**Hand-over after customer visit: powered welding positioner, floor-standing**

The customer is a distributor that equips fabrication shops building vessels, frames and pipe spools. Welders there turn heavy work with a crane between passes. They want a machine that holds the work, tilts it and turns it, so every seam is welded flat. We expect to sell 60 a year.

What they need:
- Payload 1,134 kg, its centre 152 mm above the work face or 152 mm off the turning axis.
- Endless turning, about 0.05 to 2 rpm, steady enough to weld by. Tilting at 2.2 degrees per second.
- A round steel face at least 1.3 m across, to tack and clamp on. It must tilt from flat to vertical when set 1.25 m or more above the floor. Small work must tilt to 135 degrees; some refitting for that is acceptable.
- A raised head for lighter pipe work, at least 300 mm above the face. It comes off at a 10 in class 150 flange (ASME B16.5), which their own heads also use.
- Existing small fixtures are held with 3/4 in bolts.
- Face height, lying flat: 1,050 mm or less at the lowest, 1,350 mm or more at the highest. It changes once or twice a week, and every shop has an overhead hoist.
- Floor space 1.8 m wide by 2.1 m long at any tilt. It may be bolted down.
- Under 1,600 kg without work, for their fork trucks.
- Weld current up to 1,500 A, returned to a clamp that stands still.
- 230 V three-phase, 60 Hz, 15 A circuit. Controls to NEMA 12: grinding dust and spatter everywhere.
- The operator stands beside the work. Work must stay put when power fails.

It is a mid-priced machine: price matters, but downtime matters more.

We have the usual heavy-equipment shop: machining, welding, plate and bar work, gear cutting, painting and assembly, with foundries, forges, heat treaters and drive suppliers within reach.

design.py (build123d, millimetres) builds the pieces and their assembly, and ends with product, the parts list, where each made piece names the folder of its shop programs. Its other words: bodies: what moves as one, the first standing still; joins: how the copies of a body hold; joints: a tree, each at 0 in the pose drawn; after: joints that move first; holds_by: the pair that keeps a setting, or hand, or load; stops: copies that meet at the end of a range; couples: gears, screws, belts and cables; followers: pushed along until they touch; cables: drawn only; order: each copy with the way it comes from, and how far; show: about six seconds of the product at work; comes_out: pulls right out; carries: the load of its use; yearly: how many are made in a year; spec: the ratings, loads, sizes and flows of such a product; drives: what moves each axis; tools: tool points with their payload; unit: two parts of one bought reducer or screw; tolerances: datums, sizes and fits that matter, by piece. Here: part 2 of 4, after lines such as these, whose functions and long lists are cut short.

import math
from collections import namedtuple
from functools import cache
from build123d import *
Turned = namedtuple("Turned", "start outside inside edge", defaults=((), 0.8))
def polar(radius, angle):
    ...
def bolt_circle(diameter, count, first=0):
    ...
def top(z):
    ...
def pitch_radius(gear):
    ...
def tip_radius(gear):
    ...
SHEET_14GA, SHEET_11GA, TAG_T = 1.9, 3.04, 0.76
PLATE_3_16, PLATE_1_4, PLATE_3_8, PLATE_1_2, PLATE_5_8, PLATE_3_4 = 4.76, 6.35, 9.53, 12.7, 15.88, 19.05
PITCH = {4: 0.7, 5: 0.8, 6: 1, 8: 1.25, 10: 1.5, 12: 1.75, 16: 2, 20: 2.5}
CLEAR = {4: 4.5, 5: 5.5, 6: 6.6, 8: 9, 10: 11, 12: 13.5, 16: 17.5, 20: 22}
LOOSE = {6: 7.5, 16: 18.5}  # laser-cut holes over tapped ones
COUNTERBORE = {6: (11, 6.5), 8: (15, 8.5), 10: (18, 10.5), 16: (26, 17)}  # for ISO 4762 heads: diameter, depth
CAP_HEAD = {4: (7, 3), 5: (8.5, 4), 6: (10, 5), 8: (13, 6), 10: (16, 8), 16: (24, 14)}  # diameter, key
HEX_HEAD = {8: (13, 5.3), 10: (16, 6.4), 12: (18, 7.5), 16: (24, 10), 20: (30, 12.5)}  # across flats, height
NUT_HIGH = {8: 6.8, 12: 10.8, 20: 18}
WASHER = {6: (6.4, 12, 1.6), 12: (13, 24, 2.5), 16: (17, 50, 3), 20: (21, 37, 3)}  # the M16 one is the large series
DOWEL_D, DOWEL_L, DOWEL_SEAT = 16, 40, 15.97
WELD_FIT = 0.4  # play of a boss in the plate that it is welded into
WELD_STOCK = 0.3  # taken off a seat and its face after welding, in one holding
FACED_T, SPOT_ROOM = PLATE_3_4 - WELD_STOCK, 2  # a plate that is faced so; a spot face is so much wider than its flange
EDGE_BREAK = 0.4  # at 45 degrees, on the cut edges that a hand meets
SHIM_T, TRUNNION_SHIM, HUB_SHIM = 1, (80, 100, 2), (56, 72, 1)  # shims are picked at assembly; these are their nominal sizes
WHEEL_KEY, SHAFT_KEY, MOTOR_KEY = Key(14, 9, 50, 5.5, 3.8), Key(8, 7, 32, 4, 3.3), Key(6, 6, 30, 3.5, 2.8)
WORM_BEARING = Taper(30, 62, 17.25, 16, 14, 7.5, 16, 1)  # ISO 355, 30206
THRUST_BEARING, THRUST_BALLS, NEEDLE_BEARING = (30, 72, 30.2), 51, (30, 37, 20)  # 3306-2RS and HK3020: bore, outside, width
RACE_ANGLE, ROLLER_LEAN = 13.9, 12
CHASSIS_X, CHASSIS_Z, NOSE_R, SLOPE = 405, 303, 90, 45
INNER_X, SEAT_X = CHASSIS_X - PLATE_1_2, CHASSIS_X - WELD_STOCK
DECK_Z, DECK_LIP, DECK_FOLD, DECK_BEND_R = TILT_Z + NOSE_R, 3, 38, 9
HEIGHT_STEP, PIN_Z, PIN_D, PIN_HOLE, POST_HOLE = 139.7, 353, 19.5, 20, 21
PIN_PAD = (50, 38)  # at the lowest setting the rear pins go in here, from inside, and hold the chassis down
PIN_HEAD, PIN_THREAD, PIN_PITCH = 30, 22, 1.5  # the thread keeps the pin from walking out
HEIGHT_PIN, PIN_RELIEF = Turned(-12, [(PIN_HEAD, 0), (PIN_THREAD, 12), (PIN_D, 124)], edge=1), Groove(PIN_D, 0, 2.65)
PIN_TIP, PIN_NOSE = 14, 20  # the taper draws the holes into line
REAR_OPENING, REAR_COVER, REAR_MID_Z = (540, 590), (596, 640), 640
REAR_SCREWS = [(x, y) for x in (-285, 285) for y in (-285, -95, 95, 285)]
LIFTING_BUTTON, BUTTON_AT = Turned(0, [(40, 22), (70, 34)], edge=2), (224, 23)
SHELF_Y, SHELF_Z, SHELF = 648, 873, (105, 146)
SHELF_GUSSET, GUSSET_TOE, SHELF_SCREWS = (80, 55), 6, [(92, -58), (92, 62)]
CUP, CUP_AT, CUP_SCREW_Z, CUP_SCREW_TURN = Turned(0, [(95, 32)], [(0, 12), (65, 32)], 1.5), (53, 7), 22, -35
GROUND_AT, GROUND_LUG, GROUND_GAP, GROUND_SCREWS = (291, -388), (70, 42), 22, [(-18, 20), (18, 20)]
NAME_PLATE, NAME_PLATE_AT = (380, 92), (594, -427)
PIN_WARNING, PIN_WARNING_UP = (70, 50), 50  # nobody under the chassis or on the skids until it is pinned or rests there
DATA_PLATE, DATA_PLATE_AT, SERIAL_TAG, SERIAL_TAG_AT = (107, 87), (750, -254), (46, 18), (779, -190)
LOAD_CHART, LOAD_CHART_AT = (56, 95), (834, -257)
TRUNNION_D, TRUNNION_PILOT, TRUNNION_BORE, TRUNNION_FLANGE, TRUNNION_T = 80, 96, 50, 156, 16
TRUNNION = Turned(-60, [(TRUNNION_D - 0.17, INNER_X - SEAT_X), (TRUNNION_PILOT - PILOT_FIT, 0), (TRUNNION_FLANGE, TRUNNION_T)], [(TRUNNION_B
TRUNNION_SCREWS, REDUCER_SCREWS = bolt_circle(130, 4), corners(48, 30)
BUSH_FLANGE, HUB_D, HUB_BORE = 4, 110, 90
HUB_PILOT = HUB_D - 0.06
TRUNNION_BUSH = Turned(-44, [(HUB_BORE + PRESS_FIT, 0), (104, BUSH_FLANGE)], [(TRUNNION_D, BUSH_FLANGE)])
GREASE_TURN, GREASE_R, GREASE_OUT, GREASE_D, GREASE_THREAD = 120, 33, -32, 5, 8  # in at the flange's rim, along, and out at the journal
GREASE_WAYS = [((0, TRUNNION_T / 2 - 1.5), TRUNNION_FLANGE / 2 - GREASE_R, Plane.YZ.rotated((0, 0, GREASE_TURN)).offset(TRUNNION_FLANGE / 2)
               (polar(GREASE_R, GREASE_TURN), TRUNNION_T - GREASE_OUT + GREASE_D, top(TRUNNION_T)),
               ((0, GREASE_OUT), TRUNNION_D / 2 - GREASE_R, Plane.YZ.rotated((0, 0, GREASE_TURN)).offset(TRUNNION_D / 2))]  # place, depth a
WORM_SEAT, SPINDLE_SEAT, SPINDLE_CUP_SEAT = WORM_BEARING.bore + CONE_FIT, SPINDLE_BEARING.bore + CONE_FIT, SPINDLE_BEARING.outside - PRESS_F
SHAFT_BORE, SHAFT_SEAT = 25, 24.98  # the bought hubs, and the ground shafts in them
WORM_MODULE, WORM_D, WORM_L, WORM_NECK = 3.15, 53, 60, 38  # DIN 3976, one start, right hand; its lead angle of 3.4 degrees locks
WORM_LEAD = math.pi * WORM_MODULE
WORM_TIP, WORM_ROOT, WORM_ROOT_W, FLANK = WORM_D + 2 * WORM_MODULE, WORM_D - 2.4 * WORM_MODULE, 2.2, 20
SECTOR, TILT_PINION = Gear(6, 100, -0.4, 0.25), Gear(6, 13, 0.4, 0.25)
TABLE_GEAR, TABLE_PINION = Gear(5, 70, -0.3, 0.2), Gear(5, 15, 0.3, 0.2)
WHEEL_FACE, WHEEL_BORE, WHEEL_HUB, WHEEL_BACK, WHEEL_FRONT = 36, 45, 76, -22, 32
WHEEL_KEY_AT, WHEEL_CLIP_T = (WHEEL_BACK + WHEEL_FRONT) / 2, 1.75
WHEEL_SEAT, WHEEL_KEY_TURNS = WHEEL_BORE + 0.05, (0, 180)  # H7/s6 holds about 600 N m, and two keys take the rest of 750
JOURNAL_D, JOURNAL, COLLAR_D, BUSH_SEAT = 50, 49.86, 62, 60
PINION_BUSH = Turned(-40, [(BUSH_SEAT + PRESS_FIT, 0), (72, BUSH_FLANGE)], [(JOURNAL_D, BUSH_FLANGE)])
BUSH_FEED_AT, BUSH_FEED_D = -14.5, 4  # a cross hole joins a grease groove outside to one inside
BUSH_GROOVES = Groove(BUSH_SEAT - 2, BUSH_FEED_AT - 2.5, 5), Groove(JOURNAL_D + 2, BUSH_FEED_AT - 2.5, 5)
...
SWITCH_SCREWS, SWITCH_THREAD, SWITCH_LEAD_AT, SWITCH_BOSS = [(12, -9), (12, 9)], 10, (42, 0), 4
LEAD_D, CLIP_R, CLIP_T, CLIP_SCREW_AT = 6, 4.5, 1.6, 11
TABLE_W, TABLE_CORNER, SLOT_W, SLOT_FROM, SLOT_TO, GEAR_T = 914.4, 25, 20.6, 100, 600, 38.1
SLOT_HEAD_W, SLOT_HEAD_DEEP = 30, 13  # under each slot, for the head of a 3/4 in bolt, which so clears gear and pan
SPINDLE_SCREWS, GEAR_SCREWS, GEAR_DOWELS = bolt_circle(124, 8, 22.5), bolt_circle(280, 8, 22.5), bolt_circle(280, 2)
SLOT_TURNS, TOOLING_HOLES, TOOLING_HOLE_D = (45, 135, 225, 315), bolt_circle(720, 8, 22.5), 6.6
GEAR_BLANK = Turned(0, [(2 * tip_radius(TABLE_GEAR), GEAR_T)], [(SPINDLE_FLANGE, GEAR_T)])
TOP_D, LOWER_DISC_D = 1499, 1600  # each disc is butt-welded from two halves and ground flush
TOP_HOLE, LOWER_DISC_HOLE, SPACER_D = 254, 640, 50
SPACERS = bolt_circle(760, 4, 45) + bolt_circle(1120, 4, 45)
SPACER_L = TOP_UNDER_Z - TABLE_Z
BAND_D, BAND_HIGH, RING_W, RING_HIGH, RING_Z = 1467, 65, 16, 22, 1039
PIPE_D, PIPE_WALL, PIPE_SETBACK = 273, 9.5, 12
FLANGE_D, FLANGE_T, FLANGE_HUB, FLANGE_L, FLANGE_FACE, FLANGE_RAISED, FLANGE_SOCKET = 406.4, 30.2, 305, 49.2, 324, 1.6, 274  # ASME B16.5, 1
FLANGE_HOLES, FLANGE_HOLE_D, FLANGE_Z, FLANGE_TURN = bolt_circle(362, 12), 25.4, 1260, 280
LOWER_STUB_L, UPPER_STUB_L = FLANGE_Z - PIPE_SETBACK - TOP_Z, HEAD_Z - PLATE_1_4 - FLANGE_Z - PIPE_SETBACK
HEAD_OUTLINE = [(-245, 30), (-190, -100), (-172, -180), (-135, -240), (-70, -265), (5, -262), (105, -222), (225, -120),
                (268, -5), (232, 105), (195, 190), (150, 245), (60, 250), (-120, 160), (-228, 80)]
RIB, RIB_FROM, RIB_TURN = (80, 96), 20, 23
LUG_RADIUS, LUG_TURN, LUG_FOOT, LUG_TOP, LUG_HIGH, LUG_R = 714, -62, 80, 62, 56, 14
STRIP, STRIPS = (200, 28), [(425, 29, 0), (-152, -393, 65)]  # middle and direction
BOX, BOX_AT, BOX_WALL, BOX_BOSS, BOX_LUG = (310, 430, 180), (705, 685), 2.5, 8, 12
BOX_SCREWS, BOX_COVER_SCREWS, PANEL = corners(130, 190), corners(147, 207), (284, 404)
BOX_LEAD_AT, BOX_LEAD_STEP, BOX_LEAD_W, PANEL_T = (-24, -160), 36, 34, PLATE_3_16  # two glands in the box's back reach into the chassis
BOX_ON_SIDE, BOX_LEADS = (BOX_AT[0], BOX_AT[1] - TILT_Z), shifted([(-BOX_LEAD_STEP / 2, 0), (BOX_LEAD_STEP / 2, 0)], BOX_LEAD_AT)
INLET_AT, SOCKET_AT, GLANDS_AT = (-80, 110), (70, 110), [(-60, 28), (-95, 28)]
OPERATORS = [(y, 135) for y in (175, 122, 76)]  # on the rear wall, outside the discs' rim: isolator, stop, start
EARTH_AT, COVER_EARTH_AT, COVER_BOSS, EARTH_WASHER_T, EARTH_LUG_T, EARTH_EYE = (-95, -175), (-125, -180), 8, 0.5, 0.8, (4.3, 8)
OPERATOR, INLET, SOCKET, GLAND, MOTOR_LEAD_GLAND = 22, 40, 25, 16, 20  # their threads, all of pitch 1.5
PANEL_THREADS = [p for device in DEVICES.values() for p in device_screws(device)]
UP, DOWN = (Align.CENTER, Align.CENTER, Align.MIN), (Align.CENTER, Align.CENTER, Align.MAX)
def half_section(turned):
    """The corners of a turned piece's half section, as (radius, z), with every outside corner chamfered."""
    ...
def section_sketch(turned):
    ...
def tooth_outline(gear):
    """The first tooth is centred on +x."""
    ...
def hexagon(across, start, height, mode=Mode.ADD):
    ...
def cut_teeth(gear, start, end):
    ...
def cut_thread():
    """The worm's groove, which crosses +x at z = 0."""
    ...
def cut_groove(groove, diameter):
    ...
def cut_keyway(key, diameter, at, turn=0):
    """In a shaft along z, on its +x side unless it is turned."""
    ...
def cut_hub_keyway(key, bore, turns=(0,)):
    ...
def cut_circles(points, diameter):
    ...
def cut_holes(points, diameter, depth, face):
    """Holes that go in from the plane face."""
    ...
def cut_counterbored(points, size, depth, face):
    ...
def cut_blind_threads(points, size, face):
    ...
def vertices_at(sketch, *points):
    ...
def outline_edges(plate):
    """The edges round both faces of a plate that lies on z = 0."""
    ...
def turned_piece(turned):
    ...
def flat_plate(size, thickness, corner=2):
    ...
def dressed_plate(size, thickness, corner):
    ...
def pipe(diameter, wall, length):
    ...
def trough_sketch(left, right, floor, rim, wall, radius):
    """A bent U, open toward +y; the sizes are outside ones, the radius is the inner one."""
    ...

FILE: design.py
def make_rear_frame():
    with BuildPart() as frame:
        with BuildSketch():
            with Locations((0, CHASSIS_Z - REAR_MID_Z)):
                Rectangle(2 * INNER_X, DECK_Z - CHASSIS_Z, align=(Align.CENTER, Align.MIN))
            RectangleRounded(*REAR_OPENING, 25, mode=Mode.SUBTRACT)
        extrude(amount=PLATE_1_4)
        free = frame.edges().group_by(Axis.Y)[0].filter_by(Axis.X) + [edge for face in frame.faces() for opening in face.inner_wires() for edge in opening.edges()]
        chamfer(free, EDGE_BREAK)
        cut_holes(REAR_SCREWS, 6, PLATE_1_4, top(PLATE_1_4))
    return frame.part


def make_rear_cover():
    with BuildPart() as cover:
        with BuildSketch():
            RectangleRounded(*REAR_COVER, 12)
            with GridLocations(180, 24, 2, 8):  # cooling slots
                SlotOverall(140, 8, mode=Mode.SUBTRACT)
        extrude(amount=SHEET_11GA)
        chamfer(cover.faces().filter_by(Plane.XY).edges(), EDGE_BREAK)
        cut_holes(REAR_SCREWS, LOOSE[6], SHEET_11GA, top(SHEET_11GA))
    return cover.part


def make_motor_bracket():
    with BuildPart() as bracket:
        with BuildSketch():
            with Locations((-BRACKET_OUT, -BRACKET_DOWN)):
                Rectangle(BRACKET_OUT + INNER_X - MOTOR_X, BRACKET_DOWN + DECK_Z - SIDE_SHAFT_Z, align=Align.MIN)
            SlotCenterToCenter(MOTOR_ADJUST, MOTOR_SPIGOT + 0.6, mode=Mode.SUBTRACT)  # the motor slides to tighten the belt
            with Locations(*MOTOR_SCREWS):
                SlotCenterToCenter(MOTOR_ADJUST, CLEAR[6], mode=Mode.SUBTRACT)
            cut_circles(BRACKET_THREADS, 6)
        extrude(amount=PLATE_1_4)
    return bracket.part


def pin_section(turned):
    """The half section of a turned pin, with the taper at its nose."""
    points, length = half_section(turned), turned.outside[-1][1]
    return points[:-4] + [(PIN_D / 2, length - PIN_NOSE), (PIN_TIP / 2, length)] + points[-2:]


def make_height_pin():
    with BuildPart() as pin:
        with BuildSketch(Plane.XZ):
            Polygon(*pin_section(HEIGHT_PIN._replace(start=0, outside=HEIGHT_PIN.outside[1:])), align=None)
        revolve(axis=Axis.Z)
        cut_groove(PIN_RELIEF, PIN_THREAD + 1)
        hexagon(PIN_HEAD, HEIGHT_PIN.start, -HEIGHT_PIN.start)
    return pin.part


def make_pin_pad():
    return pipe(PIN_PAD[0], (PIN_PAD[0] - PIN_THREAD) / 2, PIN_PAD[1])  # tapped M22 x 1.5


def make_strap_block():
    with BuildPart() as block:
        with BuildSketch():
            RectangleRounded(*STRAP_BLOCK, 5)
            cut_circles(STRAP_SCREWS, 12)
        extrude(amount=PLATE_5_8)
    return block.part


def make_lifting_button():
    return turned_piece(LIFTING_BUTTON)


def make_side_shelf():
    with BuildPart() as shelf:
        with BuildSketch() as flat:
            Rectangle(*SHELF, align=(Align.MIN, Align.CENTER))
            fillet(flat.vertices().group_by(Axis.X)[-1], 3)
            cut_circles([CUP_AT], CLEAR[8])
            cut_circles(SHELF_SCREWS, 5)
        extrude(amount=PLATE_1_4)
    return shelf.part


def make_shelf_gusset():
    out, high = SHELF_GUSSET
    with BuildPart() as gusset:
        with BuildSketch():
            Polygon((0, 0), (out, 0), (out, GUSSET_TOE), (GUSSET_TOE, high), (0, high), align=None)
        extrude(amount=PLATE_1_4)
    return gusset.part


def make_cup():
    with BuildPart() as cup:
        revolve(section_sketch(CUP), Axis.Z)
        cut_holes([(0, 0)], 8, CUP.inside[0][1], top(CUP.inside[0][1]))
        cut_holes([(0, CUP_SCREW_Z)], 12, CUP.outside[0][0] / 2, Plane.YZ.offset(CUP.outside[0][0] / 2))
    return cup.part


def ground_plate(threads):
    with BuildPart() as plate:
        with BuildSketch() as flat:
            Rectangle(*GROUND_LUG, align=(Align.CENTER, Align.MIN))
            fillet(flat.vertices().group_by(Axis.Y)[-1], 3)
            if threads:
                cut_circles(threads, 10)
        extrude(amount=PLATE_1_2)
    return plate.part


def make_ground_anvil():
    return ground_plate([])


def make_ground_clamp():  # its two screws press the return cable's terminal on the anvil
    return ground_plate(GROUND_SCREWS)


def make_name_plate():
    return dressed_plate(NAME_PLATE, PLATE_1_4, 8)


def make_data_plate():
    return flat_plate(DATA_PLATE, TAG_T)


def make_serial_tag():
    return flat_plate(SERIAL_TAG, TAG_T)


def make_load_chart():
    return flat_plate(LOAD_CHART, TAG_T)


def make_pin_warning():
    return flat_plate(PIN_WARNING, TAG_T)


def make_bearing_pad():
    with BuildPart() as pad:
        with BuildSketch():
            RectangleRounded(*PILLOW_PAD, 4)
            cut_circles(PILLOW_SCREWS, CLEAR[12])
        extrude(amount=PLATE_3_8)
    return pad.part


def folded_tray(tray, screws):
    """Its outer face lies on z = 0, and it bears on the tabs at its two ends."""
    t, wide, high = SHEET_14GA, tray.wide / 2, tray.high / 2
    half = [(high, 0), (high, tray.deep - t), (high + TRAY_TAB, tray.deep - t), (high + TRAY_TAB, tray.deep), (high - t, tray.deep), (high - t, t)]
    with BuildPart() as piece:
        extrude(Plane.XZ * trough_sketch(-wide, wide, 0, tray.deep - TRAY_SIDE_GAP, t, TRAY_R), amount=high - TRAY_BEND, both=True)
        if 1 not in tray.sides:
            split(bisect_by=Plane.YZ.offset(wide - TRAY_BEND), keep=Keep.BOTTOM)
        with BuildSketch(Plane.YZ) as ends:
            Polygon(*half, *[(-y, z) for y, z in half[::-1]], align=None)
            for k, radius in ((0, TRAY_BEND), (1, TRAY_R), (4, TRAY_BEND), (5, TRAY_R)):
                fillet(vertices_at(ends, half[k], (-half[k][0], half[k][1])), radius)
        extrude(amount=wide - TRAY_BEND, both=True)
        cut_holes(screws, LOOSE[6], t, top(tray.deep))
    return piece.part


def make_belt_guard():
    with BuildPart() as guard:
        add(folded_tray(GUARD, GUARD_SCREWS))
        with BuildSketch(Plane.YZ.offset(GUARD.wide / 2)):  # the shaft passes through this notch
            SlotCenterPoint((GUARD_SHAFT_AT[0], GUARD.deep), GUARD_SHAFT_AT, GUARD_NOTCH)
        extrude(amount=-SHEET_14GA, mode=Mode.SUBTRACT)
    return guard.part


def make_belt_cover():
    return folded_tray(BELT_COVER, BELT_COVER_SCREWS)


def make_mounting_panel():
    with BuildPart() as panel:
        with BuildSketch():
            RectangleRounded(*PANEL, 6)
            cut_circles(BOX_SCREWS, CLEAR[8])
            cut_circles(PANEL_THREADS + [EARTH_AT], 4)
            with Locations(BOX_LEAD_AT):
                SlotCenterToCenter(BOX_LEAD_STEP, BOX_LEAD_W, mode=Mode.SUBTRACT)
        extrude(amount=PANEL_T)
    return panel.part


def make_trunnion():
    with BuildPart() as trunnion:
        revolve(section_sketch(TRUNNION), Axis.Z)
        cut_counterbored(TRUNNION_SCREWS, 10, TRUNNION_T, top(TRUNNION_T))
        cut_holes(REDUCER_SCREWS, 8, TRUNNION_T, top(TRUNNION_T))
        for at, depth, face in GREASE_WAYS:
            cut_holes([at], GREASE_D, depth, face)
        for at, _, face in GREASE_WAYS[:2]:  # M6, for the nipple and for the plug
            cut_holes([at], 6, GREASE_THREAD, face)
    return trunnion.part


def make_trunnion_bush():
    return turned_piece(TRUNNION_BUSH)


# ======== beam; its cross plates are drawn in (y, height) about the tilt axis

def make_beam_shell():
    with BuildPart() as shell:
        extrude(Plane.YZ.offset(SHELL_LEFT) * trough_sketch(BEAM_FRONT, BEAM_REAR, BEAM_BOTTOM_H, BEAM_UNDER_H, PLATE_3_8, BEAM_BEND_R), amount=BEAM_X - SHELL_LEFT, dir=(1, 0, 0))
        floor = top(BEAM_BOTTOM_H + PLATE_3_8)
        cut_holes([(0, 0)], TUBE_D + WELD_FIT, PLATE_3_8, floor)
        cut_holes([(PINION_X, PINION_Y)], FOOT_D + WELD_FIT, PLATE_3_8, floor)
        cut_holes([BEAM_HOLE_AT], BEAM_HOLE_D, PLATE_3_8, SHELL_FRONT_FACE)
        cut_holes([BEAM_PLUG_AT], PLUG_D, PLATE_3_8, SHELL_FRONT_FACE)  # M16 x 1.5, the drain
    return shell.part


def make_beam_top():
    front, rear = BEAM_FRONT - BEAM_LIP, BEAM_REAR + BEAM_LIP
    with BuildPart() as plate:
        with BuildSketch():
            Polygon((-BEAM_X, front), (BEAM_X, front), (BEAM_X, -DRUM_R), (DRUM_X, -DRUM_R), (DRUM_X, rear), (-BEAM_X, rear), align=None)
            cut_circles([(0, 0)], TUBE_D + WELD_FIT)
            cut_circles([(PINION_X, PINION_Y)], CARTRIDGE_PILOT)
            cut_circles(BEAM_TOP_THREADS, 10)
            cut_circles(PAN_THREADS, 6)
            cut_circles([FILLER_AT], PLUG_D)
        extrude(amount=PLATE_1_2)
        chamfer(outline_edges(plate), EDGE_BREAK)
        cut_holes([(PINION_X, PINION_Y)], CARTRIDGE_FLANGE + SPOT_ROOM, WELD_STOCK, top(PLATE_1_2))
    return plate.part


def make_end_plate():  # the hub is welded to its inner face only, and the sector lies on the outer one
    front, rear, bottom = BEAM_FRONT - BEAM_LIP, BEAM_REAR + BEAM_LIP, BEAM_BOTTOM_H - BEAM_LIP
    with BuildPart() as plate:
        with BuildSketch() as flat:
            Polygon((front, BEAM_UNDER_H), (front, bottom), (rear, bottom), (rear, BEAM_UNDER_H), align=None)
            fillet(flat.vertices().group_by(Axis.Y)[0], END_PLATE_R)
            cut_circles([(0, 0)], HUB_PILOT + WELD_FIT)
            cut_circles(SECTOR_SCREWS, 16)
            cut_circles(SECTOR_DOWELS, DOWEL_SEAT)
        extrude(amount=FACED_T)
    return plate.part


def drum_sketch(inset=0):
    edge, rear = DRUM_R - inset, DRUM_R - DRUM_REAR_R
    with BuildSketch() as sketch:
        with BuildLine():
            Polyline((edge, -rear), (edge, BEAM_UNDER_H), (-edge, BEAM_UNDER_H), (-edge, 0))
            CenterArc((0, 0), edge, 180, 90)
            Line((0, -edge), (rear, -edge))
            CenterArc((rear, -rear), DRUM_REAR_R - inset, 270, 90)
        make_face()
    return sketch.sketch


def make_drum_wall():
    with BuildPart() as wall:
        with BuildSketch():
            add(drum_sketch())
            cut_circles([(0, 0)], HUB_PILOT + WELD_FIT)
        extrude(amount=PLATE_1_2)
        chamfer(outline_edges(wall), EDGE_BREAK)
    return wall.part


def make_drum_band():
    with BuildPart() as band:
        with BuildSketch():
            add(drum_sketch())
            add(drum_sketch(PLATE_1_4), mode=Mode.SUBTRACT)
        extrude(amount=DRUM_BAND_W)
        cut_holes([((DRUM_R - DRUM_REAR_R) / 2, DRUM_BAND_W / 2)], DRUM_VENT, PLATE_1_4, Plane.XZ.offset(DRUM_R))  # the closed drum breathes here
    return band.part


def make_bulkhead():
    gap = PLATE_3_8 + WELD_FIT / 2
    with BuildPart() as plate:
        with BuildSketch() as flat:
            Polygon((BEAM_FRONT + gap, BEAM_UNDER_H), (BEAM_FRONT + gap, BEAM_BOTTOM_H + PLATE_3_8), (BEAM_REAR - gap, BEAM_BOTTOM_H + PLATE_3_8), (BEAM_REAR - gap, BEAM_UNDER_H), align=None)
            fillet(flat.vertices().group_by(Axis.Y)[0], BEAM_BEND_R + 0.5)
            cut_circles([(0, 0)], WORM_BOSS_D + WELD_FIT)
        extrude(amount=PLATE_3_8)
    return plate.part


def pan_sketch(offset):
    """Round the table gear, and round the pinion on +x."""
    with BuildSketch() as sketch:
        with BuildLine():
            gear = CenterArc((0, 0), PAN_RS[0] + offset, PAN_TANGENT, 360 - 2 * PAN_TANGENT)
            pinion = CenterArc((TABLE_CENTRES, 0), PAN_RS[1] + offset, -PAN_TANGENT, 2 * PAN_TANGENT)
            Line(gear @ 1, pinion @ 0)
            Line(pinion @ 1, gear @ 0)
        make_face()
    return sketch.sketch


def make_gear_pan_floor():
    with BuildPart() as floor:
        with BuildSketch():
            add(pan_sketch(PAN_LIP))
            for x, diameter in zip((0, TABLE_CENTRES), PAN_HOLES):
                cut_circles([(x, 0)], diameter)
            cut_circles(PAN_SCREWS, LOOSE[6])
        extrude(amount=SHEET_11GA)
        chamfer(outline_edges(floor), EDGE_BREAK)
    return floor.part


def make_gear_pan_wall():
    with BuildPart() as wall:
        with BuildSketch():
            add(pan_sketch(0))
            add(pan_sketch(-SHEET_14GA), mode=Mode.SUBTRACT)
        extrude(amount=PAN_HIGH)
        for at, (diameter, _), face in ((PAN_FEED_AT, PAN_FEED, PAN_FEED_FACE), (PAN_PORT_AT, PAN_PORT, PAN_PORT_FACE)):
            cut_holes([at], diameter, 3 * SHEET_14GA, face.offset(SHEET_14GA))
    return wall.part


def make_hub():
    with BuildPart() as hub:
        revolve(section_sketch(HUB), Axis.Z)
        cut_groove(HUB_GROOVE, THRUST_BEARING[1] - 1)
    return hub.part


def make_worm_boss():
    return turned_piece(WORM_BOSS)


def make_foot_boss():
    return turned_piece(FOOT_BOSS)


def make_spindle_tube():
    with BuildPart() as tube:
        revolve(section_sketch(SPINDLE_TUBE), Axis.Z)
        cut_blind_threads(SPINDLE_CAP_SCREWS, 6, TUBE_FOOT)
    return tube.part


def make_cone_spacer():
    return pipe(*CONE_SPACER, CONE_SPACER_L)


def make_spindle_cap():
    high = SPINDLE_CAP.outside[0][1]
    with BuildPart() as cap:
        revolve(section_sketch(SPINDLE_CAP), Axis.Z)
        cut_counterbored(SPINDLE_CAP_SCREWS, 6, high, top(high))
        cut_holes([(0, 0)], 6, high, top(high))  # for the grease nipple
    return cap.part


def make_spindle():
    (low, high), seat, waist = WAIST_HS, SPINDLE_SEAT / 2, WAIST_D / 2
    with BuildPart() as spindle:
        revolve(section_sketch(SPINDLE), Axis.Z)
        fillet(spindle.edges().filter_by_position(Axis.Z, UPPER_CONE_H, UPPER_CONE_H).filter_by(GeomType.CIRCLE).sort_by(SortBy.RADIUS)[0], SPINDLE_FILLET)
        with BuildSketch(Plane.XZ):  # the sliding seat, and the waist between the seats
            Polygon((SLIDING_SEAT / 2, SPINDLE_RELIEF.z), (seat + 1, SPINDLE_RELIEF.z), (seat + 1, high), (seat, high), (waist, high - WAIST_RAMP), (waist, low + WAIST_RAMP), (SLIDING_SEAT / 2, low), align=None)
        revolve(axis=Axis.Z, mode=Mode.SUBTRACT)
        cut_groove(SPINDLE_RELIEF, LOCKNUT[0] + 1)
        cut_holes(SPINDLE_SCREWS, 16, TABLE_UNDER_H - SPINDLE_FLANGE_H, top(TABLE_UNDER_H))
    return spindle.part

# ======== gearing

def sector_blank(bore=HUB_D):
    """The toothed rim begins and ends in the middle of a gap; the bore centres it on the hub."""
    radius, step = tip_radius(SECTOR), 360 / SECTOR.teeth
    first = SECTOR_FROM - step / 2
    last, rear = first + SECTOR_TEETH * step, BEAM_REAR + BEAM_LIP
    with BuildSketch() as sketch:
        with BuildLine():
            CenterArc((0, 0), radius, first, last - first)
            Polyline(polar(radius, last), polar(radius - SECTOR_RIM, last), (rear, SECTOR_TOP_H), (SECTOR_TOP_FRONT, SECTOR_TOP_H), polar(radius - SECTOR_RIM, first), polar(radius, first))
        make_face()
        cut_circles([(0, 0)], bore)
    return sketch.sketch


def toothed_sector():
    with BuildSketch() as sketch:
        add(sector_blank())
        add(tooth_outline(SECTOR), mode=Mode.INTERSECT)
    return sketch.sketch


def make_sector():
    with BuildPart() as sector:
        with BuildSketch():
            add(toothed_sector())
            cut_circles(SECTOR_SCREWS, CLEAR[16])
            cut_circles(SECTOR_DOWELS, DOWEL_SEAT)
            cut_circles(STOP_PINS, STOP_PIN_SEAT)
        extrude(amount=SECTOR_T)
        chamfer(outline_edges(sector), EDGE_BREAK)
        cut_holes(TRIGGER_SCREWS, 10, THREAD_DEEP, SECTOR_BACK)
        cut_holes(TRIGGER_SCREWS, 10 - PITCH[10], SECTOR_T, SECTOR_BACK)
    return sector.part


def make_trigger():
    with BuildPart() as trigger:
        revolve(section_sketch(TRIGGER), Axis.Z)
        cut_holes([(0, 0)], CLEAR[10], TRIGGER_HIGH, top(TRIGGER_HIGH))
        cut_holes([(0, 0)], COUNTERBORE[10][0], TRIGGER_BORE_DEEP, top(TRIGGER_HIGH))
    return trigger.part


def make_tilt_pinion():
    with BuildPart() as shaft:
        revolve(section_sketch(TILT_SHAFT), Axis.Z)
        cut_teeth(TILT_PINION, *TILT_PINION_XS)
        cut_groove(TILT_SHAFT_GROOVE, WHEEL_BORE + 1)
        for turn in WHEEL_KEY_TURNS:
            cut_keyway(WHEEL_KEY, WHEEL_BORE, WHEEL_KEY_AT, turn)
    return shaft.part


def make_table_pinion():
    with BuildPart() as shaft:
        revolve(section_sketch(TABLE_SHAFT), Axis.Z)
        cut_teeth(TABLE_PINION, *TABLE_PINION_H)
        cut_groove(TABLE_SHAFT_GROOVE, WHEEL_BORE + 1)
        for turn in WHEEL_KEY_TURNS:
            cut_keyway(WHEEL_KEY, WHEEL_BORE, WHEEL_KEY_AT, turn)
    return shaft.part


def make_tilt_worm():
    with BuildPart() as shaft:
        revolve(section_sketch(TILT_WORM), Axis.Z)
        cut_thread()
        cut_keyway(SHAFT_KEY, SHAFT_BORE, TILT_WORM_KEY_AT)
    return shaft.part


def make_rotation_worm():
    with BuildPart() as shaft:
        revolve(section_sketch(ROTATION_WORM), Axis.Z)
        cut_thread()
        cut_groove(WORM_RELIEF, THRUST_SEAT + 1)
        cut_keyway(SHAFT_KEY, SHAFT_BORE, ROTATION_WORM_KEY_AT)
    return shaft.part


def make_side_shaft():
    with BuildPart() as shaft:
        revolve(section_sketch(SIDE_SHAFT), Axis.Z)
        for at in SIDE_SHAFT_KEYS:
            cut_keyway(SHAFT_KEY, SHAFT_BORE, at)
    return shaft.part


def make_pinion_bush():
    with BuildPart() as bush:
        revolve(section_sketch(PINION_BUSH), Axis.Z)
        cut_groove(BUSH_GROOVES[0], BUSH_SEAT + 1)
        cut_groove(BUSH_GROOVES[1], JOURNAL_D - 1)
        cut_holes([(0, BUSH_FEED_AT)], BUSH_FEED_D, BUSH_SEAT / 2, Plane.YZ.offset(BUSH_SEAT / 2))
    return bush.part


def make_table_cartridge():
    with BuildPart() as cartridge:
        revolve(section_sketch(TABLE_CARTRIDGE), Axis.Z)
        cut_holes(CARTRIDGE_SCREWS, CLEAR[10], CARTRIDGE_T, top(CARTRIDGE_TOP_H))
        cut_holes([(0, 0)], GREASE_D, FEED_DEEP, FEED_FACE)
        cut_holes([(0, 0)], 6, GREASE_THREAD + 1, FEED_FACE)
    return cartridge.part


def make_tilt_cartridge():
    with BuildPart() as cartridge:
        revolve(section_sketch(TILT_CARTRIDGE), Axis.Z)
        cut_holes(TILT_CARTRIDGE_SCREWS, CLEAR[10], CARTRIDGE_T, top(CARTRIDGE_T))
        cut_holes([(0, 0)], 6, CARTRIDGE_T, top(CARTRIDGE_T))  # for the grease nipple
    return cartridge.part


def make_table_gear():
    with BuildPart() as gear:
        revolve(section_sketch(GEAR_BLANK), Axis.Z)
        cut_teeth(TABLE_GEAR, 0, GEAR_T)
        cut_holes(GEAR_SCREWS, 16, GEAR_T, top(GEAR_T))
        cut_holes(GEAR_DOWELS, DOWEL_SEAT, GEAR_T, top(GEAR_T))
    return gear.part


def cut_flat(angle, distance):
    with Locations(Rot(0, 0, angle) * Pos(distance, 0)):
        Rectangle(CASE_R, 2 * CASE_R, align=(Align.MIN, Align.CENTER), mode=Mode.SUBTRACT)


def make_case_plate():
    """It is welded to a guide and the front plate, and then bored in line with the side plate."""
    with BuildPart() as plate:
        with BuildSketch():
            RectangleRounded(*CASE_PLATE, 10)
            cut_flat(180 + SLOPE, CASE_FLAT)
            cut_flat(TILT_PINION_ANGLE - 180, CASE_PLATE_CLEAR)
            cut_circles([(0, 0)], TRUNNION_PILOT)
            cut_circles(CASE_SCREWS, 10)
        extrude(amount=FACED_T)
    return plate.part


def make_case_sleeve():
    return turned_piece(CASE_SLEEVE)


def case_sketch(stock=0):
    """The tilt gear case about its pinion: round the wheel, square round the worm, with a flat toward the front plate."""
    with BuildSketch() as sketch:
        Circle(CASE_R)
        Rectangle(CASE_REAR, 2 * (CASE_R + stock), align=(Align.MIN, Align.CENTER))
        with Locations(CASE_SCREWS[1]):
            Circle(CASE_LOBE)
        cut_flat(180 + SLOPE, CASE_FLAT - CASE_GAP)
    return sketch.sketch


def make_tilt_case():
    with BuildPart() as case:
        extrude(case_sketch(), amount=CASE_T)
        with Locations(*[(0, side * (CASE_FOOT + CASE_R) / 2) for side in (-1, 1)]):
            Box(2 * CASE_REAR, CASE_R, CASE_FOOT_HIGH, align=UP, mode=Mode.SUBTRACT)
        cut_holes([(0, 0)], CASE_POCKET, CASE_T - CASE_FLOOR, top(CASE_T))
        cut_holes([(0, 0)], CASE_BORE, CASE_T, top(CASE_T))
        cut_holes(CASE_SCREWS, CLEAR[10], CASE_T, top(CASE_T))
        with BuildSketch(top(WORM_POCKET_FLOOR)):
            with Locations((TILT_CENTRES, 0)):
                RectangleRounded(*WORM_POCKET, WORM_POCKET_R)
        extrude(amount=CASE_T, mode=Mode.SUBTRACT)
        cut_holes([(0, 0)], WORM_BEARING.outside, 2 * CASE_R, CASE_ENDS[0])
        cut_blind_threads(COVER_SCREWS, 8, top(CASE_T))
        for end in CASE_ENDS:
            cut_blind_threads(CAP_SCREWS, 8, end)
    return case.part


def make_case_cover():
    with BuildPart() as cover:
        with BuildSketch():
            add(case_sketch())
            cut_circles(COVER_SCREWS, CLEAR[8])
            cut_circles(CASE_SCREWS, CLEAR[10])
            cut_circles([COVER_PLUG_AT], PLUG_D)
        extrude(amount=PLATE_1_4)
    return cover.part


def make_lower_cap():
    with BuildPart() as cap:
        revolve(section_sketch(LOWER_CAP), Axis.Z)
        cut_counterbored(CAP_SCREWS, 8, CAP_T, top(CAP_T))
    return cap.part


def make_upper_cap():
    with BuildPart() as cap:
        revolve(section_sketch(UPPER_CAP), Axis.Z)
        cut_counterbored(CAP_SCREWS, 8, CAP_T, top(CAP_T))
        cut_holes(GEARMOTOR_SCREWS, CLEAR[8], CAP_T, top(CAP_T))
    return cap.part


# ======== table, discs and pedestal

def make_table():
    with BuildPart() as table:
        with BuildSketch():
            RectangleRounded(TABLE_W, TABLE_W, TABLE_CORNER)
            with PolarLocations((SLOT_FROM + SLOT_TO) / 2, len(SLOT_TURNS), SLOT_TURNS[0]):
                SlotCenterToCenter(SLOT_TO - SLOT_FROM, SLOT_W, mode=Mode.SUBTRACT)
            cut_circles([(0, 0)], TABLE_PILOT)
            cut_circles(TOOLING_HOLES, TOOLING_HOLE_D)
            cut_circles(GEAR_DOWELS, DOWEL_SEAT)
        extrude(amount=TABLE_T)
        with BuildSketch():
            with PolarLocations((SLOT_FROM + SLOT_TO) / 2, len(SLOT_TURNS), SLOT_TURNS[0]):
                SlotCenterToCenter(SLOT_TO - SLOT_FROM, SLOT_HEAD_W)
        extrude(amount=SLOT_HEAD_DEEP, mode=Mode.SUBTRACT)
        recesses = table.faces().sort_by(Axis.Z)[0].inner_wires().sort_by(SortBy.LENGTH)[-len(SLOT_TURNS):]
        chamfer(recesses.edges(), EDGE_BREAK)
        cut_counterbored(SPINDLE_SCREWS + GEAR_SCREWS, 16, TABLE_T, top(TABLE_T))
    return table.part


def half_disc(diameter, hole, thickness, screws=()):
    with BuildPart() as half:
        with BuildSketch():
            Circle(diameter / 2)
            Circle(hole / 2, mode=Mode.SUBTRACT)
            split(bisect_by=Plane.XZ, keep=Keep.BOTTOM)
            if screws:
                cut_circles(screws, LOOSE[16])
        extrude(amount=thickness)
        chamfer(half.edges().filter_by(GeomType.CIRCLE).group_by(SortBy.RADIUS)[-1], EDGE_BREAK)
    return half.part


def make_lower_disc_half():
    return half_disc(LOWER_DISC_D, LOWER_DISC_HOLE, PLATE_3_8, [p for p in SPACERS if p[1] > 0])


def make_top_disc_half():
    return half_disc(TOP_D, TOP_HOLE, PLATE_5_8)


def make_spacer():
    return pipe(SPACER_D, (SPACER_D - 16) / 2, SPACER_L)  # tapped M16


def make_rim_band():
    return pipe(BAND_D, PLATE_1_4, BAND_HIGH)


def make_rim_ring():
    return pipe(TOP_D, RING_W, RING_HIGH)


def make_lower_stub():
    return pipe(PIPE_D, PIPE_WALL, LOWER_STUB_L)


def make_upper_stub():
    return pipe(PIPE_D, PIPE_WALL, UPPER_STUB_L)


def make_head_plate():
    with BuildPart() as plate:
        with BuildSketch():
            Polygon(*HEAD_OUTLINE, align=None)
        extrude(amount=PLATE_1_4)
        chamfer(outline_edges(plate), EDGE_BREAK)
    return plate.part


def make_rib():
    return flat_plate(RIB, PLATE_3_8, 1.5)


def make_rim_lug():
    with BuildPart() as lug:
        with BuildSketch() as flat:
            Polygon((-LUG_FOOT / 2, 0), (LUG_FOOT / 2, 0), (LUG_TOP / 2, LUG_HIGH), (-LUG_TOP / 2, LUG_HIGH), align=None)
            fillet(flat.vertices().group_by(Axis.Y)[-1], LUG_R)
        extrude(amount=PLATE_3_4)
    return lug.part


def make_strip():
    return flat_plate(STRIP, PLATE_3_16)


# ======== bought parts

def shank(size, length):
    Cylinder(size / 2, length, align=DOWN)


def make_cap_screw(size, length):
    head, key = CAP_HEAD[size]
    with BuildPart() as screw:
        Cylinder(head / 2, size, align=UP)
        shank(size, length)
        hexagon(key, size / 2, size, Mode.SUBTRACT)
    return screw.part


def make_hex_bolt(size, length):
    with BuildPart() as bolt:
        hexagon(HEX_HEAD[size][0], 0, HEX_HEAD[size][1])
        shank(size, length)
    return bolt.part


def make_button_screw():  # M6 x 10
    with BuildPart() as screw:
        Cone(5.25, 2.8, 3.3, align=UP)
        shank(6, 10)
        hexagon(4, 1.2, 3, Mode.SUBTRACT)
    return screw.part


def make_set_screw(length):  # M6
    with BuildPart() as screw:
        shank(6, length)
        hexagon(3, -3.5, 4, Mode.SUBTRACT)
    return screw.part


def make_nut(size):
    with BuildPart() as nut:
        hexagon(HEX_HEAD[size][0], 0, NUT_HIGH[size])
        Hole(size / 2)
    return nut.part


def make_washer(size):
    bore, outside, thickness = WASHER[size]
    return pipe(outside, (outside - bore) / 2, thickness)


def make_dowel(diameter, length):
    return turned_piece(Turned(0, [(diameter, length)], edge=diameter / 10))


def wheel_radius(gear):
    return tip_radius(gear) + gear.module / 2


def worm_gap(gear, z):
    """The gap that the worm sweeps in its wheel at the height z, about +x."""
    pitch = pitch_radius(gear)
    centres = pitch + WORM_D / 2
    root = centres - math.sqrt((WORM_D - WORM_ROOT / 2)**2 - z**2)
    rim = min(root + 2.5 * gear.module, wheel_radius(gear) + 1)

    def flank(radius, side):
        angles = []
        for x in (root + (radius - root) * k / 40 for k in range(41)):
            on_worm, roll = math.hypot(centres - x, z), math.acos(min(1, x / radius))
            half = WORM_LEAD / 4 + gear.backlash / 2 - (on_worm - WORM_D / 2) * math.tan(math.radians(FLANK))
            angles.append((half + side * WORM_LEAD * math.asin(z / on_worm) / math.tau) / pitch + abs(roll - radius * math.sin(roll) / pitch))
        return polar(radius, side * math.degrees(max(angles)))

    shares = [0, 0.1, 0.35, 0.65, 1]
    left, right = (Edge.make_spline([Vector(*flank(root + (rim - root) * share, side), z) for share in shares], parameters=shares) for side in (1, -1))
    return Wire([left, Edge.make_line(left @ 1, right @ 1), right, Edge.make_line(right @ 0, left @ 0)])


def make_worm_wheel(gear):  # throated, as gear makers stock them for the standard worm; the shop's hobber cuts no throat
    centres = pitch_radius(gear) + WORM_D / 2
    gap = Solid.make_loft([worm_gap(gear, (WHEEL_FACE + 2) * share) for share in (-0.5, -0.3, 0, 0.3, 0.5)])
    with BuildPart() as wheel:
        revolve(section_sketch(Turned(WHEEL_BACK, [(WHEEL_HUB, -WHEEL_FACE / 2), (2 * wheel_radius(gear), WHEEL_FACE / 2), (WHEEL_HUB, WHEEL_FRONT)], [(WHEEL_BORE, WHEEL_FRONT)])), Axis.Z)
        Torus(centres, centres - tip_radius(gear), mode=Mode.SUBTRACT)
        with PolarLocations(0, gear.teeth, 180 / gear.teeth):
            add(gap, mode=Mode.SUBTRACT)
        cut_hub_keyway(WHEEL_KEY, WHEEL_BORE, WHEEL_KEY_TURNS)
    return wheel.part


def make_key(key):
    with BuildPart() as piece:
        with BuildSketch():
            SlotOverall(key.length, key.width)
        extrude(amount=key.height)
    return piece.part


def make_shaft_circlip():
    inner = TILT_SHAFT_GROOVE.d / 2
    with BuildPart() as ring:
        with BuildSketch():
            with Locations((0, 1)):
                Circle(inner + 3.8)
            with Locations((0, -inner - 3)):
                RectangleRounded(16, 7, 1)
            Circle(inner, mode=Mode.SUBTRACT)
            Rectangle(5.6, 2 * inner, align=(Align.CENTER, Align.MAX), mode=Mode.SUBTRACT)
            cut_circles([(-5.3, -inner - 3.5), (5.3, -inner - 3.5)], 2.5)
        extrude(amount=WHEEL_CLIP_T)
    return ring.part


def make_bore_circlip():
    outer = HUB_GROOVE.d / 2
    with BuildPart() as ring:
        with BuildSketch():
            Circle(outer)
            cut_circles([(0, -1.1)], 2 * outer - 8.8)
            with Locations((0, 4.6 - outer)):
                RectangleRounded(18, 6, 1)
            Rectangle(8.1, 2 * outer, align=(Align.CENTER, Align.MAX), mode=Mode.SUBTRACT)
            cut_circles([(-6.5, 5 - outer), (6.5, 5 - outer)], 2.5)
        extrude(amount=HUB_CLIP_T)
    return ring.part


def make_shim(bore=JOURNAL_D, outside=WORM_BEARING.outside, thickness=SHIM_T):
    return pipe(outside - 0.2, (outside - 0.2 - bore) / 2, thickness)


def roller_cone(bearing):
    """Height of the point where the rollers' axes meet, and their distance from it."""
    mean = (bearing.bore + bearing.outside) / 4 + 0.02 * bearing.roller
    return bearing.width - 0.53 * bearing.cone - mean / math.tan(math.radians(ROLLER_LEAN)), mean / math.sin(math.radians(ROLLER_LEAN))


def make_bearing_cup(bearing):
    """Its back lies on z = 0."""
    apex, slope = roller_cone(bearing)[0], math.tan(math.radians(RACE_ANGLE))
    with BuildPart() as cup:
        Cylinder(bearing.outside / 2, bearing.cup, align=UP)
        chamfer(cup.edges().group_by(Axis.Z)[0], 1)
        Cone(0.04 - apex * slope, 0.04 + (bearing.cup - apex) * slope, bearing.cup, align=UP, mode=Mode.SUBTRACT)
    return cup.part


def make_bearing_cone(bearing):
    """Inner ring and rollers; its back lies at the bearing's width."""
    apex, far = roller_cone(bearing)
    taper, long = math.tan(math.radians(RACE_ANGLE - ROLLER_LEAN)), 0.66 * bearing.cone
    slope = math.tan(math.radians(2 * ROLLER_LEAN - RACE_ANGLE))
    front, low, high = (bearing.width - k * bearing.cone for k in (1, 0.87, 0.19))
    r_low, r_high, bore = (low - apex) * slope + 0.3, (high - apex) * slope + 0.3, bearing.bore / 2
    with BuildPart() as cone:
        with BuildSketch(Plane.XZ):
            Polygon((bore, front), (r_low + 1, front), (r_low + 1, low), (r_low, low), (r_high, high), (r_high + 0.35 * bearing.roller, high),
                    (r_high + 0.35 * bearing.roller, bearing.width), (bore + bearing.corner, bearing.width), (bore, bearing.width - bearing.corner), align=None)
        revolve(axis=Axis.Z)
        with Locations(*[Rot(0, 0, 360 * (k + 0.5) / bearing.rollers) * Pos(0, 0, apex) * Rot(0, ROLLER_LEAN, 0) * Pos(0, 0, far) for k in range(bearing.rollers)]):
            Cone((far - long / 2) * taper, (far + long / 2) * taper, long)
    return cone.part


def make_thrust_outer_ring():
    _, outside, width = THRUST_BEARING
    return turned_piece(Turned(0, [(outside, width)], [(THRUST_BALLS + 0.1, width)], 1))


def make_thrust_inner_ring():
    bore, _, width = THRUST_BEARING
    return turned_piece(Turned(0, [(THRUST_BALLS, width)], [(bore, width)], 1))


def make_needle_bearing():
    bore, outside, width = NEEDLE_BEARING
    return turned_piece(Turned(0, [(outside, width)], [(bore + 1, 1.5), (bore, width - 1.5), (bore + 1, width)]))


def make_lip_seal(size):
    """Its closed side lies on z = 0, and the lip faces +z."""
    r, out, w = size[0] / 2, size[1] / 2, size[2]
    with BuildPart() as seal:
        with BuildSketch(Plane.XZ):
            Polygon((r + 0.22 * w, 0), (out - 0.5, 0), (out, 0.7), (out, w - 0.7), (out - 0.5, w), (out - 2, w), (out - 2, 0.28 * w), (r + 0.34 * w, 0.28 * w),
                    (r + 0.36 * w, 0.95 * w), (r + 0.23 * w, 0.95 * w), (r, 0.72 * w), (r + 0.2 * w, 0.28 * w), align=None)
        revolve(axis=Axis.Z)
    return seal.part


def make_foot_bush():
    bore, outside, flange, length = FOOT_BUSH
    return turned_piece(Turned(-length, [(outside, 0), (flange, BUSH_FLANGE)], [(bore, BUSH_FLANGE)], 0.6))


def make_locknut(size):
    thread, outside, width, _ = size
    with BuildPart() as nut:
        revolve(section_sketch(Turned(0, [(outside, width)], [(thread, width)], 1)), Axis.Z)
        with PolarLocations(outside / 2, 4):
            Box(6, 7, 3 * width, mode=Mode.SUBTRACT)
    return nut.part


def make_grease_nipple(reach=0):
    with BuildPart() as nipple:
        shank(6, reach + 5.5)
        hexagon(7, 0, 3)
        with BuildSketch(Plane.XZ):
            Polygon((0, 3), (3, 3), (2.45, 4.4), (2.45, 5.8), (3.25, 6.8), (3.25, 7.9), (1.6, 10.5), (0, 10.5), align=None)
        revolve(axis=Axis.Z)
    return nipple.part


def make_screw_plug():
    with BuildPart() as plug:
        Cylinder(10.5, 3, align=UP)
        shank(PLUG_D, 12)
        hexagon(8, -4.5, 8, Mode.SUBTRACT)
    return plug.part


def make_pipe_flange():
    """Its raised face lies on z = 0."""
    with BuildPart() as flange:
        revolve(section_sketch(Turned(0, [(FLANGE_FACE, FLANGE_RAISED), (FLANGE_D, FLANGE_T), (FLANGE_HUB, FLANGE_L)], [(PIPE_D - 2 * PIPE_WALL, PIPE_SETBACK), (FLANGE_SOCKET, FLANGE_L)], 2)), Axis.Z)
        cut_holes(FLANGE_HOLES, FLANGE_HOLE_D, FLANGE_T, top(FLANGE_T))
    return flange.part


def make_pillow_housing():
    """Its foot lies on z = 0; the shaft runs along x."""
    with BuildPart() as housing:
        with BuildSketch():
            RectangleRounded(PILLOW_W, PILLOW_L, 11)
            cut_circles(PILLOW_SCREWS, 13)
        extrude(amount=PILLOW_FOOT)
        with BuildSketch(Plane.YZ):
            with Locations((0, PILLOW_H)):
                Circle(PILLOW_HUB)
            Polygon((-38, 7), (38, 7), (PILLOW_HUB, PILLOW_H), (-PILLOW_HUB, PILLOW_H), align=None)
        extrude(amount=PILLOW_BODY / 2, both=True)
        cut_holes([(0, PILLOW_H)], PILLOW_SEAT, 2 * PILLOW_W, Plane.YZ.offset(PILLOW_W))
    return housing.part


def make_pillow_outer_ring():
    return turned_piece(Turned(-PILLOW_RING / 2, [(PILLOW_SEAT, PILLOW_RING / 2)], [(PILLOW_INNER[0] + 0.1, PILLOW_RING / 2)]))


def make_pillow_inner_ring():
    outside, start, end = PILLOW_INNER
    with BuildPart() as ring:
        revolve(section_sketch(Turned(start, [(outside, end)], [(SHAFT_BORE, end)], 0.6)), Axis.Z)
        cut_holes([(0, PILLOW_GRUB_AT)], 6, outside, Plane.YZ.offset(outside))
    return ring.part


def make_pulley(pitch, bore, key):
    """The set screw lies opposite the keyway."""
    rim, lean = pitch / 2 + BELT_OVER, math.tan(math.radians(BELT_ANGLE / 2))
    mouth, floor = BELT_W / 2, BELT_W / 2 - 12 * lean
    with BuildPart() as pulley:
        with BuildSketch(Plane.XZ):
            Polygon((bore / 2, 0), (rim, 0), (rim, PULLEY_GROOVE_AT - mouth), (rim - 12, PULLEY_GROOVE_AT - floor), (rim - 12, PULLEY_GROOVE_AT + floor), (rim, PULLEY_GROOVE_AT + mouth),
                    (rim, 2 * PULLEY_GROOVE_AT), (PULLEY_HUB / 2, 2 * PULLEY_GROOVE_AT), (PULLEY_HUB / 2, PULLEY_L), (bore / 2, PULLEY_L), align=None)
        revolve(axis=Axis.Z)
        cut_hub_keyway(key, bore)
        cut_holes([(0, PULLEY_SCREW_AT)], 6, PULLEY_HUB / 2, Plane.YZ)
    return pulley.part


def make_belt():
    """Round the motor's pulley at the origin and the side shaft's on +x."""
    r1, r2 = MOTOR_PULLEY / 2, SHAFT_PULLEY / 2
    lean = math.asin((r1 - r2) / BELT_CENTRES)
    out = Vector(math.sin(lean), math.cos(lean))
    top1, top2 = out * r1, Vector(BELT_CENTRES, 0) + out * r2
    low, under = BELT_W / 2 - BELT_HIGH * math.tan(math.radians(BELT_ANGLE / 2)), BELT_OVER - BELT_HIGH
    with BuildPart() as belt:
        with BuildLine() as pitch_line:
            Line(top1, top2)
            ThreePointArc(top2, (BELT_CENTRES + r2, 0), (top2.X, -top2.Y))
            Line((top2.X, -top2.Y), (top1.X, -top1.Y))
            ThreePointArc((top1.X, -top1.Y), (-r1, 0), top1)
        with BuildSketch(Plane(top1, x_dir=out, z_dir=top2 - top1)):
            Polygon((BELT_OVER, -BELT_W / 2), (BELT_OVER, BELT_W / 2), (under, low), (under, -low), align=None)
        sweep(path=pitch_line.wire())
    return belt.part


def make_motor_housing():
    """The flange's face lies on z = 0, the shaft points to +z and the terminal box to +y."""
    front, back = -42, COWL_L - MOTOR_L
    with BuildPart() as housing:
        with BuildSketch(top(front)):
            Circle(0.44 * MOTOR_D)
            with PolarLocations(0.46 * MOTOR_D, 24):
                Rectangle(0.08 * MOTOR_D, 3)
        extrude(amount=back - front)
        with Locations((0, 0, front)):
            Cylinder(0.48 * MOTOR_D, 18, align=DOWN)
            Cylinder(MOTOR_FLANGE / 2, -front, align=UP)
        Cylinder(MOTOR_SPIGOT / 2, 3, align=UP)
        cut_holes(MOTOR_SCREWS, 6, 14, top(0))
        with Locations((0, MOTOR_BOX_OUT, MOTOR_BOX_AT)):
            Box(MOTOR_BOX, MOTOR_BOX_OUT - 0.4 * MOTOR_D, MOTOR_BOX, align=(Align.CENTER, Align.MAX, Align.CENTER))
            Box(MOTOR_BOX + 4, 8, MOTOR_BOX + 4, align=(Align.CENTER, Align.MAX, Align.CENTER))
        with Locations(Pos(MOTOR_GLAND) * Rot(0, 90, 0)):
            Cylinder(11, 22, align=UP)
        Hole(MOTOR_SHAFT_D / 2 + 0.1)
    return housing.part


def make_motor_cowl():
    with BuildPart() as cowl:
        with Locations((0, 0, -MOTOR_L - BRAKE_L)):
            Cylinder(MOTOR_D / 2, COWL_L + BRAKE_L, align=UP)
        fillet(cowl.edges().group_by(Axis.Z)[0], 8)
        cut_holes([(0, 0)], MOTOR_D - 9, COWL_L + BRAKE_L - 3, top(COWL_L - MOTOR_L))
        cut_holes(bolt_circle(100, 12) + bolt_circle(56, 6), 18, 4, top(3 - MOTOR_L - BRAKE_L))  # air grille
    return cowl.part


def make_motor_shaft():
    with BuildPart() as shaft:
        with Locations((0, 0, MOTOR_SHAFT_L)):
            Cylinder(MOTOR_SHAFT_D / 2, MOTOR_SHAFT_L + MOTOR_L + BRAKE_L - 16, align=DOWN)
        chamfer(shaft.edges().group_by(Axis.Z)[-1], 1)
        with Locations((MOTOR_SHAFT_D / 2 - MOTOR_KEY.in_shaft, 0, MOTOR_SHAFT_L / 2 + 2)):
            Box(MOTOR_KEY.height, MOTOR_KEY.width, MOTOR_KEY.length, align=(Align.MIN, Align.CENTER, Align.CENTER))
        with Locations((0, 0, COWL_L - MOTOR_L - BRAKE_L)):  # fan
            Cylinder(16, 40, align=DOWN)
        with Locations((0, 0, COWL_L / 2 - MOTOR_L - BRAKE_L)):
            with PolarLocations(34, 7):
                Box(44, 3, 25)
    return shaft.part


def make_motor_brake():
    with BuildPart() as brake:
        with Locations((0, 0, COWL_L - MOTOR_L)):
            Cylinder(51.5, BRAKE_L - 0.3, align=DOWN)
        chamfer(brake.edges().group_by(Axis.Z)[0], 3)
        cut_holes([(0, 0)], MOTOR_SHAFT_D + 0.2, BRAKE_L, top(COWL_L - MOTOR_L))
    return brake.part


def make_gear_unit_case():
    """Parallel-shaft gear unit: the hollow output on the z axis, the motor's face on -y, both open at the underside, z = 0."""
    with BuildPart() as case:
        with BuildSketch():
            SlotCenterPoint((0, -GEARMOTOR_OFFSET / 2), (0, 0), 2 * GEARMOTOR_R)
        extrude(amount=GEARMOTOR_T)
        fillet(case.edges().group_by(Axis.Z)[-1], 8)
        cut_holes([(0, 0)], SLEEVE_D + 0.1, GEARMOTOR_T, top(GEARMOTOR_T))
        cut_holes([(0, 0)], WHEEL_BLANK_D + 1, 31, top(GEARMOTOR_T / 2 + 15.5))
        cut_holes([(0, -GEARMOTOR_OFFSET)], MOTOR_SPIGOT, 3, top(3))
        cut_holes(GEARMOTOR_SCREWS, 8, 18, top(18))
    return case.part


def output_sleeve(start, end, middle):
    with BuildPart() as sleeve:
        revolve(section_sketch(Turned(start, [(SLEEVE_D, middle - 15.3), (WHEEL_BLANK_D, middle + 15.3), (SLEEVE_D, end)], [(SHAFT_BORE, end)])), Axis.Z)
        cut_hub_keyway(SHAFT_KEY, SHAFT_BORE)
    return sleeve.part


def make_gear_unit_output():
    return output_sleeve(2, GEARMOTOR_T - 2, GEARMOTOR_T / 2)

def make_reducer_case():
    """Its mounting face lies on z = 0, the hollow output on the z axis, the hollow input along x below it."""
    low, high = REDUCER_HS
    with BuildPart() as case:
        with BuildSketch():
            with Locations((0, (low + high) / 2)):
                RectangleRounded(REDUCER_W, high - low, 12)
        extrude(amount=REDUCER_L)
        fillet(case.edges().group_by(Axis.Z)[-1], 3)
        Cylinder(TRUNNION_BORE / 2 - 0.03, 4, align=DOWN)
        with Locations((0, REDUCER_COVER_H, REDUCER_L)):
            Cylinder(REDUCER_COVER / 2, REDUCER_COVER_T, align=UP)
        with Locations(Pos(-REDUCER_W / 2, -REDUCER_CENTRES, REDUCER_MID) * Rot(0, -90, 0)):
            Cylinder(REDUCER_END_COVER / 2, REDUCER_COVER_T, align=UP)
        cut_holes([(0, 0)], SLEEVE_D + 0.1, REDUCER_L, top(REDUCER_L - 4))
        cut_holes([(0, 0)], WHEEL_BLANK_D + 3, 31, top(REDUCER_MID + 15.5))
        cut_holes([(-REDUCER_CENTRES, REDUCER_MID)], REDUCER_INPUT_D + 0.1, REDUCER_W - 8, Plane.YZ.offset(REDUCER_W / 2))
        cut_holes(REDUCER_SCREWS, CLEAR[8], REDUCER_L, top(REDUCER_L))
        cut_holes(REDUCER_SCREWS, 14, REDUCER_SINK, top(REDUCER_L))
    return case.part


def make_reducer_output():
    return output_sleeve(1, REDUCER_L - 5, REDUCER_MID)


def make_reducer_input():
    with BuildPart() as worm:
        revolve(section_sketch(Turned(8.2 - REDUCER_W / 2, [(REDUCER_INPUT_D, REDUCER_W / 2)], [(0, SIDE_SHAFT_Y), (SHAFT_BORE, REDUCER_W / 2)])), Axis.Z)
        with Locations((0, 0, SIDE_SHAFT_Y)):
            Box(SHAFT_BORE / 2 + SHAFT_KEY.in_hub, SHAFT_KEY.width, REDUCER_W, align=(Align.MIN, Align.CENTER, Align.MIN), mode=Mode.SUBTRACT)
    return worm.part


def make_limit_switch():
    """Its back lies on z = 0, the plunger points to -x, and the lead leaves through the back."""
    with BuildPart() as switch:
        Box(SWITCH_L, SWITCH_W, SWITCH_W, align=(Align.MIN, Align.CENTER, Align.MIN))
        fillet(switch.edges().filter_by(Axis.Z), 2)
        cut_holes(SWITCH_SCREWS, 5, SWITCH_THREAD, top(SWITCH_THREAD))
        cut_holes([(0, SWITCH_W / 2)], PLUNGER_D + 0.1, 2 * PLUNGER_STROKE, Plane.YZ.offset(2 * PLUNGER_STROKE))
        with Locations(SWITCH_LEAD_AT):
            Cylinder(SWITCH_LEAD / 2 - 1, SWITCH_BOSS, align=DOWN)
    return switch.part


def make_plunger():
    """Its roller lies at the origin, and its stem runs along +x."""
    with BuildPart() as plunger:
        Cylinder(ROLLER_D / 2, ROLLER_W)
        Cylinder(PLUNGER_D / 2, PLUNGER_OUT + PLUNGER_STROKE, rotation=(0, 90, 0), align=UP)
    return plunger.part


def make_cable_lug():
    with BuildPart() as lug:
        with BuildSketch():
            SlotCenterPoint((8, 0), (0, 0), 38)
            cut_circles([(0, 0)], WASHER[12][0])
        extrude(amount=LUG_T)
        with Locations(Pos(LUG_REACH, 0, STRAP_D / 2 + 3) * Rot(0, 90, 0)):
            Cylinder(STRAP_D / 2 + 2.5, 45, align=DOWN)
    return lug.part


def make_cable_clip():
    """The lead runs along x."""
    with BuildPart() as clip:
        with BuildSketch(Plane.YZ):
            with Locations((0, CLIP_R)):
                Circle(CLIP_R)
            Rectangle(CLIP_SCREW_AT + 6, CLIP_T, align=Align.MIN)
            cut_circles([(0, CLIP_R)], LEAD_D)
        extrude(amount=6, both=True)
        cut_holes([(0, CLIP_SCREW_AT)], CLEAR[5], CLIP_T, top(CLIP_T))
    return clip.part


def make_grommet():
    return turned_piece(Turned(-8, [(SWITCH_LEAD + 0.5, 0), (SWITCH_LEAD + 6, 2.5)], [(LEAD_D, 2.5)]))


def make_port_plug():
    return turned_piece(Turned(-5, [(PAN_PORT[0] + 0.5, 0), (PAN_PORT[0] + 6, 2.5)]))


def make_earth_washer():
    with BuildPart() as washer:
        with BuildSketch():
            Circle(EARTH_EYE[1] / 2)
            cut_circles([(0, 0)], EARTH_EYE[0])
            with PolarLocations(EARTH_EYE[1] / 2, 11):
                Rectangle(1.8, 0.6, mode=Mode.SUBTRACT)
        extrude(amount=EARTH_WASHER_T)
    return washer.part


def make_earth_lug():
    with BuildPart() as lug:
        with BuildSketch():
            Circle(EARTH_EYE[1] / 2)
            Rectangle(12, 5, align=(Align.MIN, Align.CENTER))
            cut_circles([(0, 0)], EARTH_EYE[0])
        extrude(amount=EARTH_LUG_T)
        with Locations(Pos(10, 0, 2.7) * Rot(0, 90, 0)):
            Cylinder(2.6, 8, align=UP)
    return lug.part


def box_wall(side):
    """The outer faces of the control box's walls; the rear one is seen from inside."""
    return {"lower": Plane.XZ.offset(BOX[1] / 2), "front": Plane.YZ.offset(BOX[0] / 2), "rear": Plane.YZ.offset(-BOX[0] / 2)}[side]


def make_control_box():
    wide, high, deep = BOX
    with BuildPart() as box:
        with BuildSketch():
            RectangleRounded(wide, high, 4)
        extrude(amount=deep)
        with Locations((0, 0, BOX_WALL)):
            Box(wide - 2 * BOX_WALL, high - 2 * BOX_WALL, deep, align=UP, mode=Mode.SUBTRACT)
        with Locations(*BOX_SCREWS):
            Cylinder(10, BOX_BOSS, align=UP)
        with Locations(*[(x, y, deep) for x, y in BOX_COVER_SCREWS]):
            Box(BOX_LUG, BOX_LUG, 6, align=DOWN)
        cut_holes(BOX_SCREWS, CLEAR[8], BOX_BOSS, top(BOX_BOSS))
        cut_holes(BOX_COVER_SCREWS, 6, 6, top(deep))
        cut_holes(BOX_LEADS, MOTOR_LEAD_GLAND + 0.3, BOX_WALL, top(BOX_WALL))
        cut_holes(OPERATORS, OPERATOR + 0.3, 5, box_wall("rear").offset(5))
        cut_holes([INLET_AT], INLET + 0.3, 5, box_wall("lower"))
        cut_holes([SOCKET_AT], SOCKET + 0.3, 5, box_wall("lower"))
        cut_holes(GLANDS_AT, GLAND + 0.3, 5, box_wall("front"))
    return box.part


def make_box_cover():
    with BuildPart() as cover:
        with BuildSketch():
            RectangleRounded(BOX[0] + 6, BOX[1] + 6, 6)
            cut_circles(BOX_COVER_SCREWS, CLEAR[6])
        extrude(amount=BOX_WALL)
        with Locations(COVER_EARTH_AT):
            Cylinder(7, COVER_BOSS, align=DOWN)
            Cylinder(2, COVER_BOSS, align=DOWN, mode=Mode.SUBTRACT)
    return cover.part
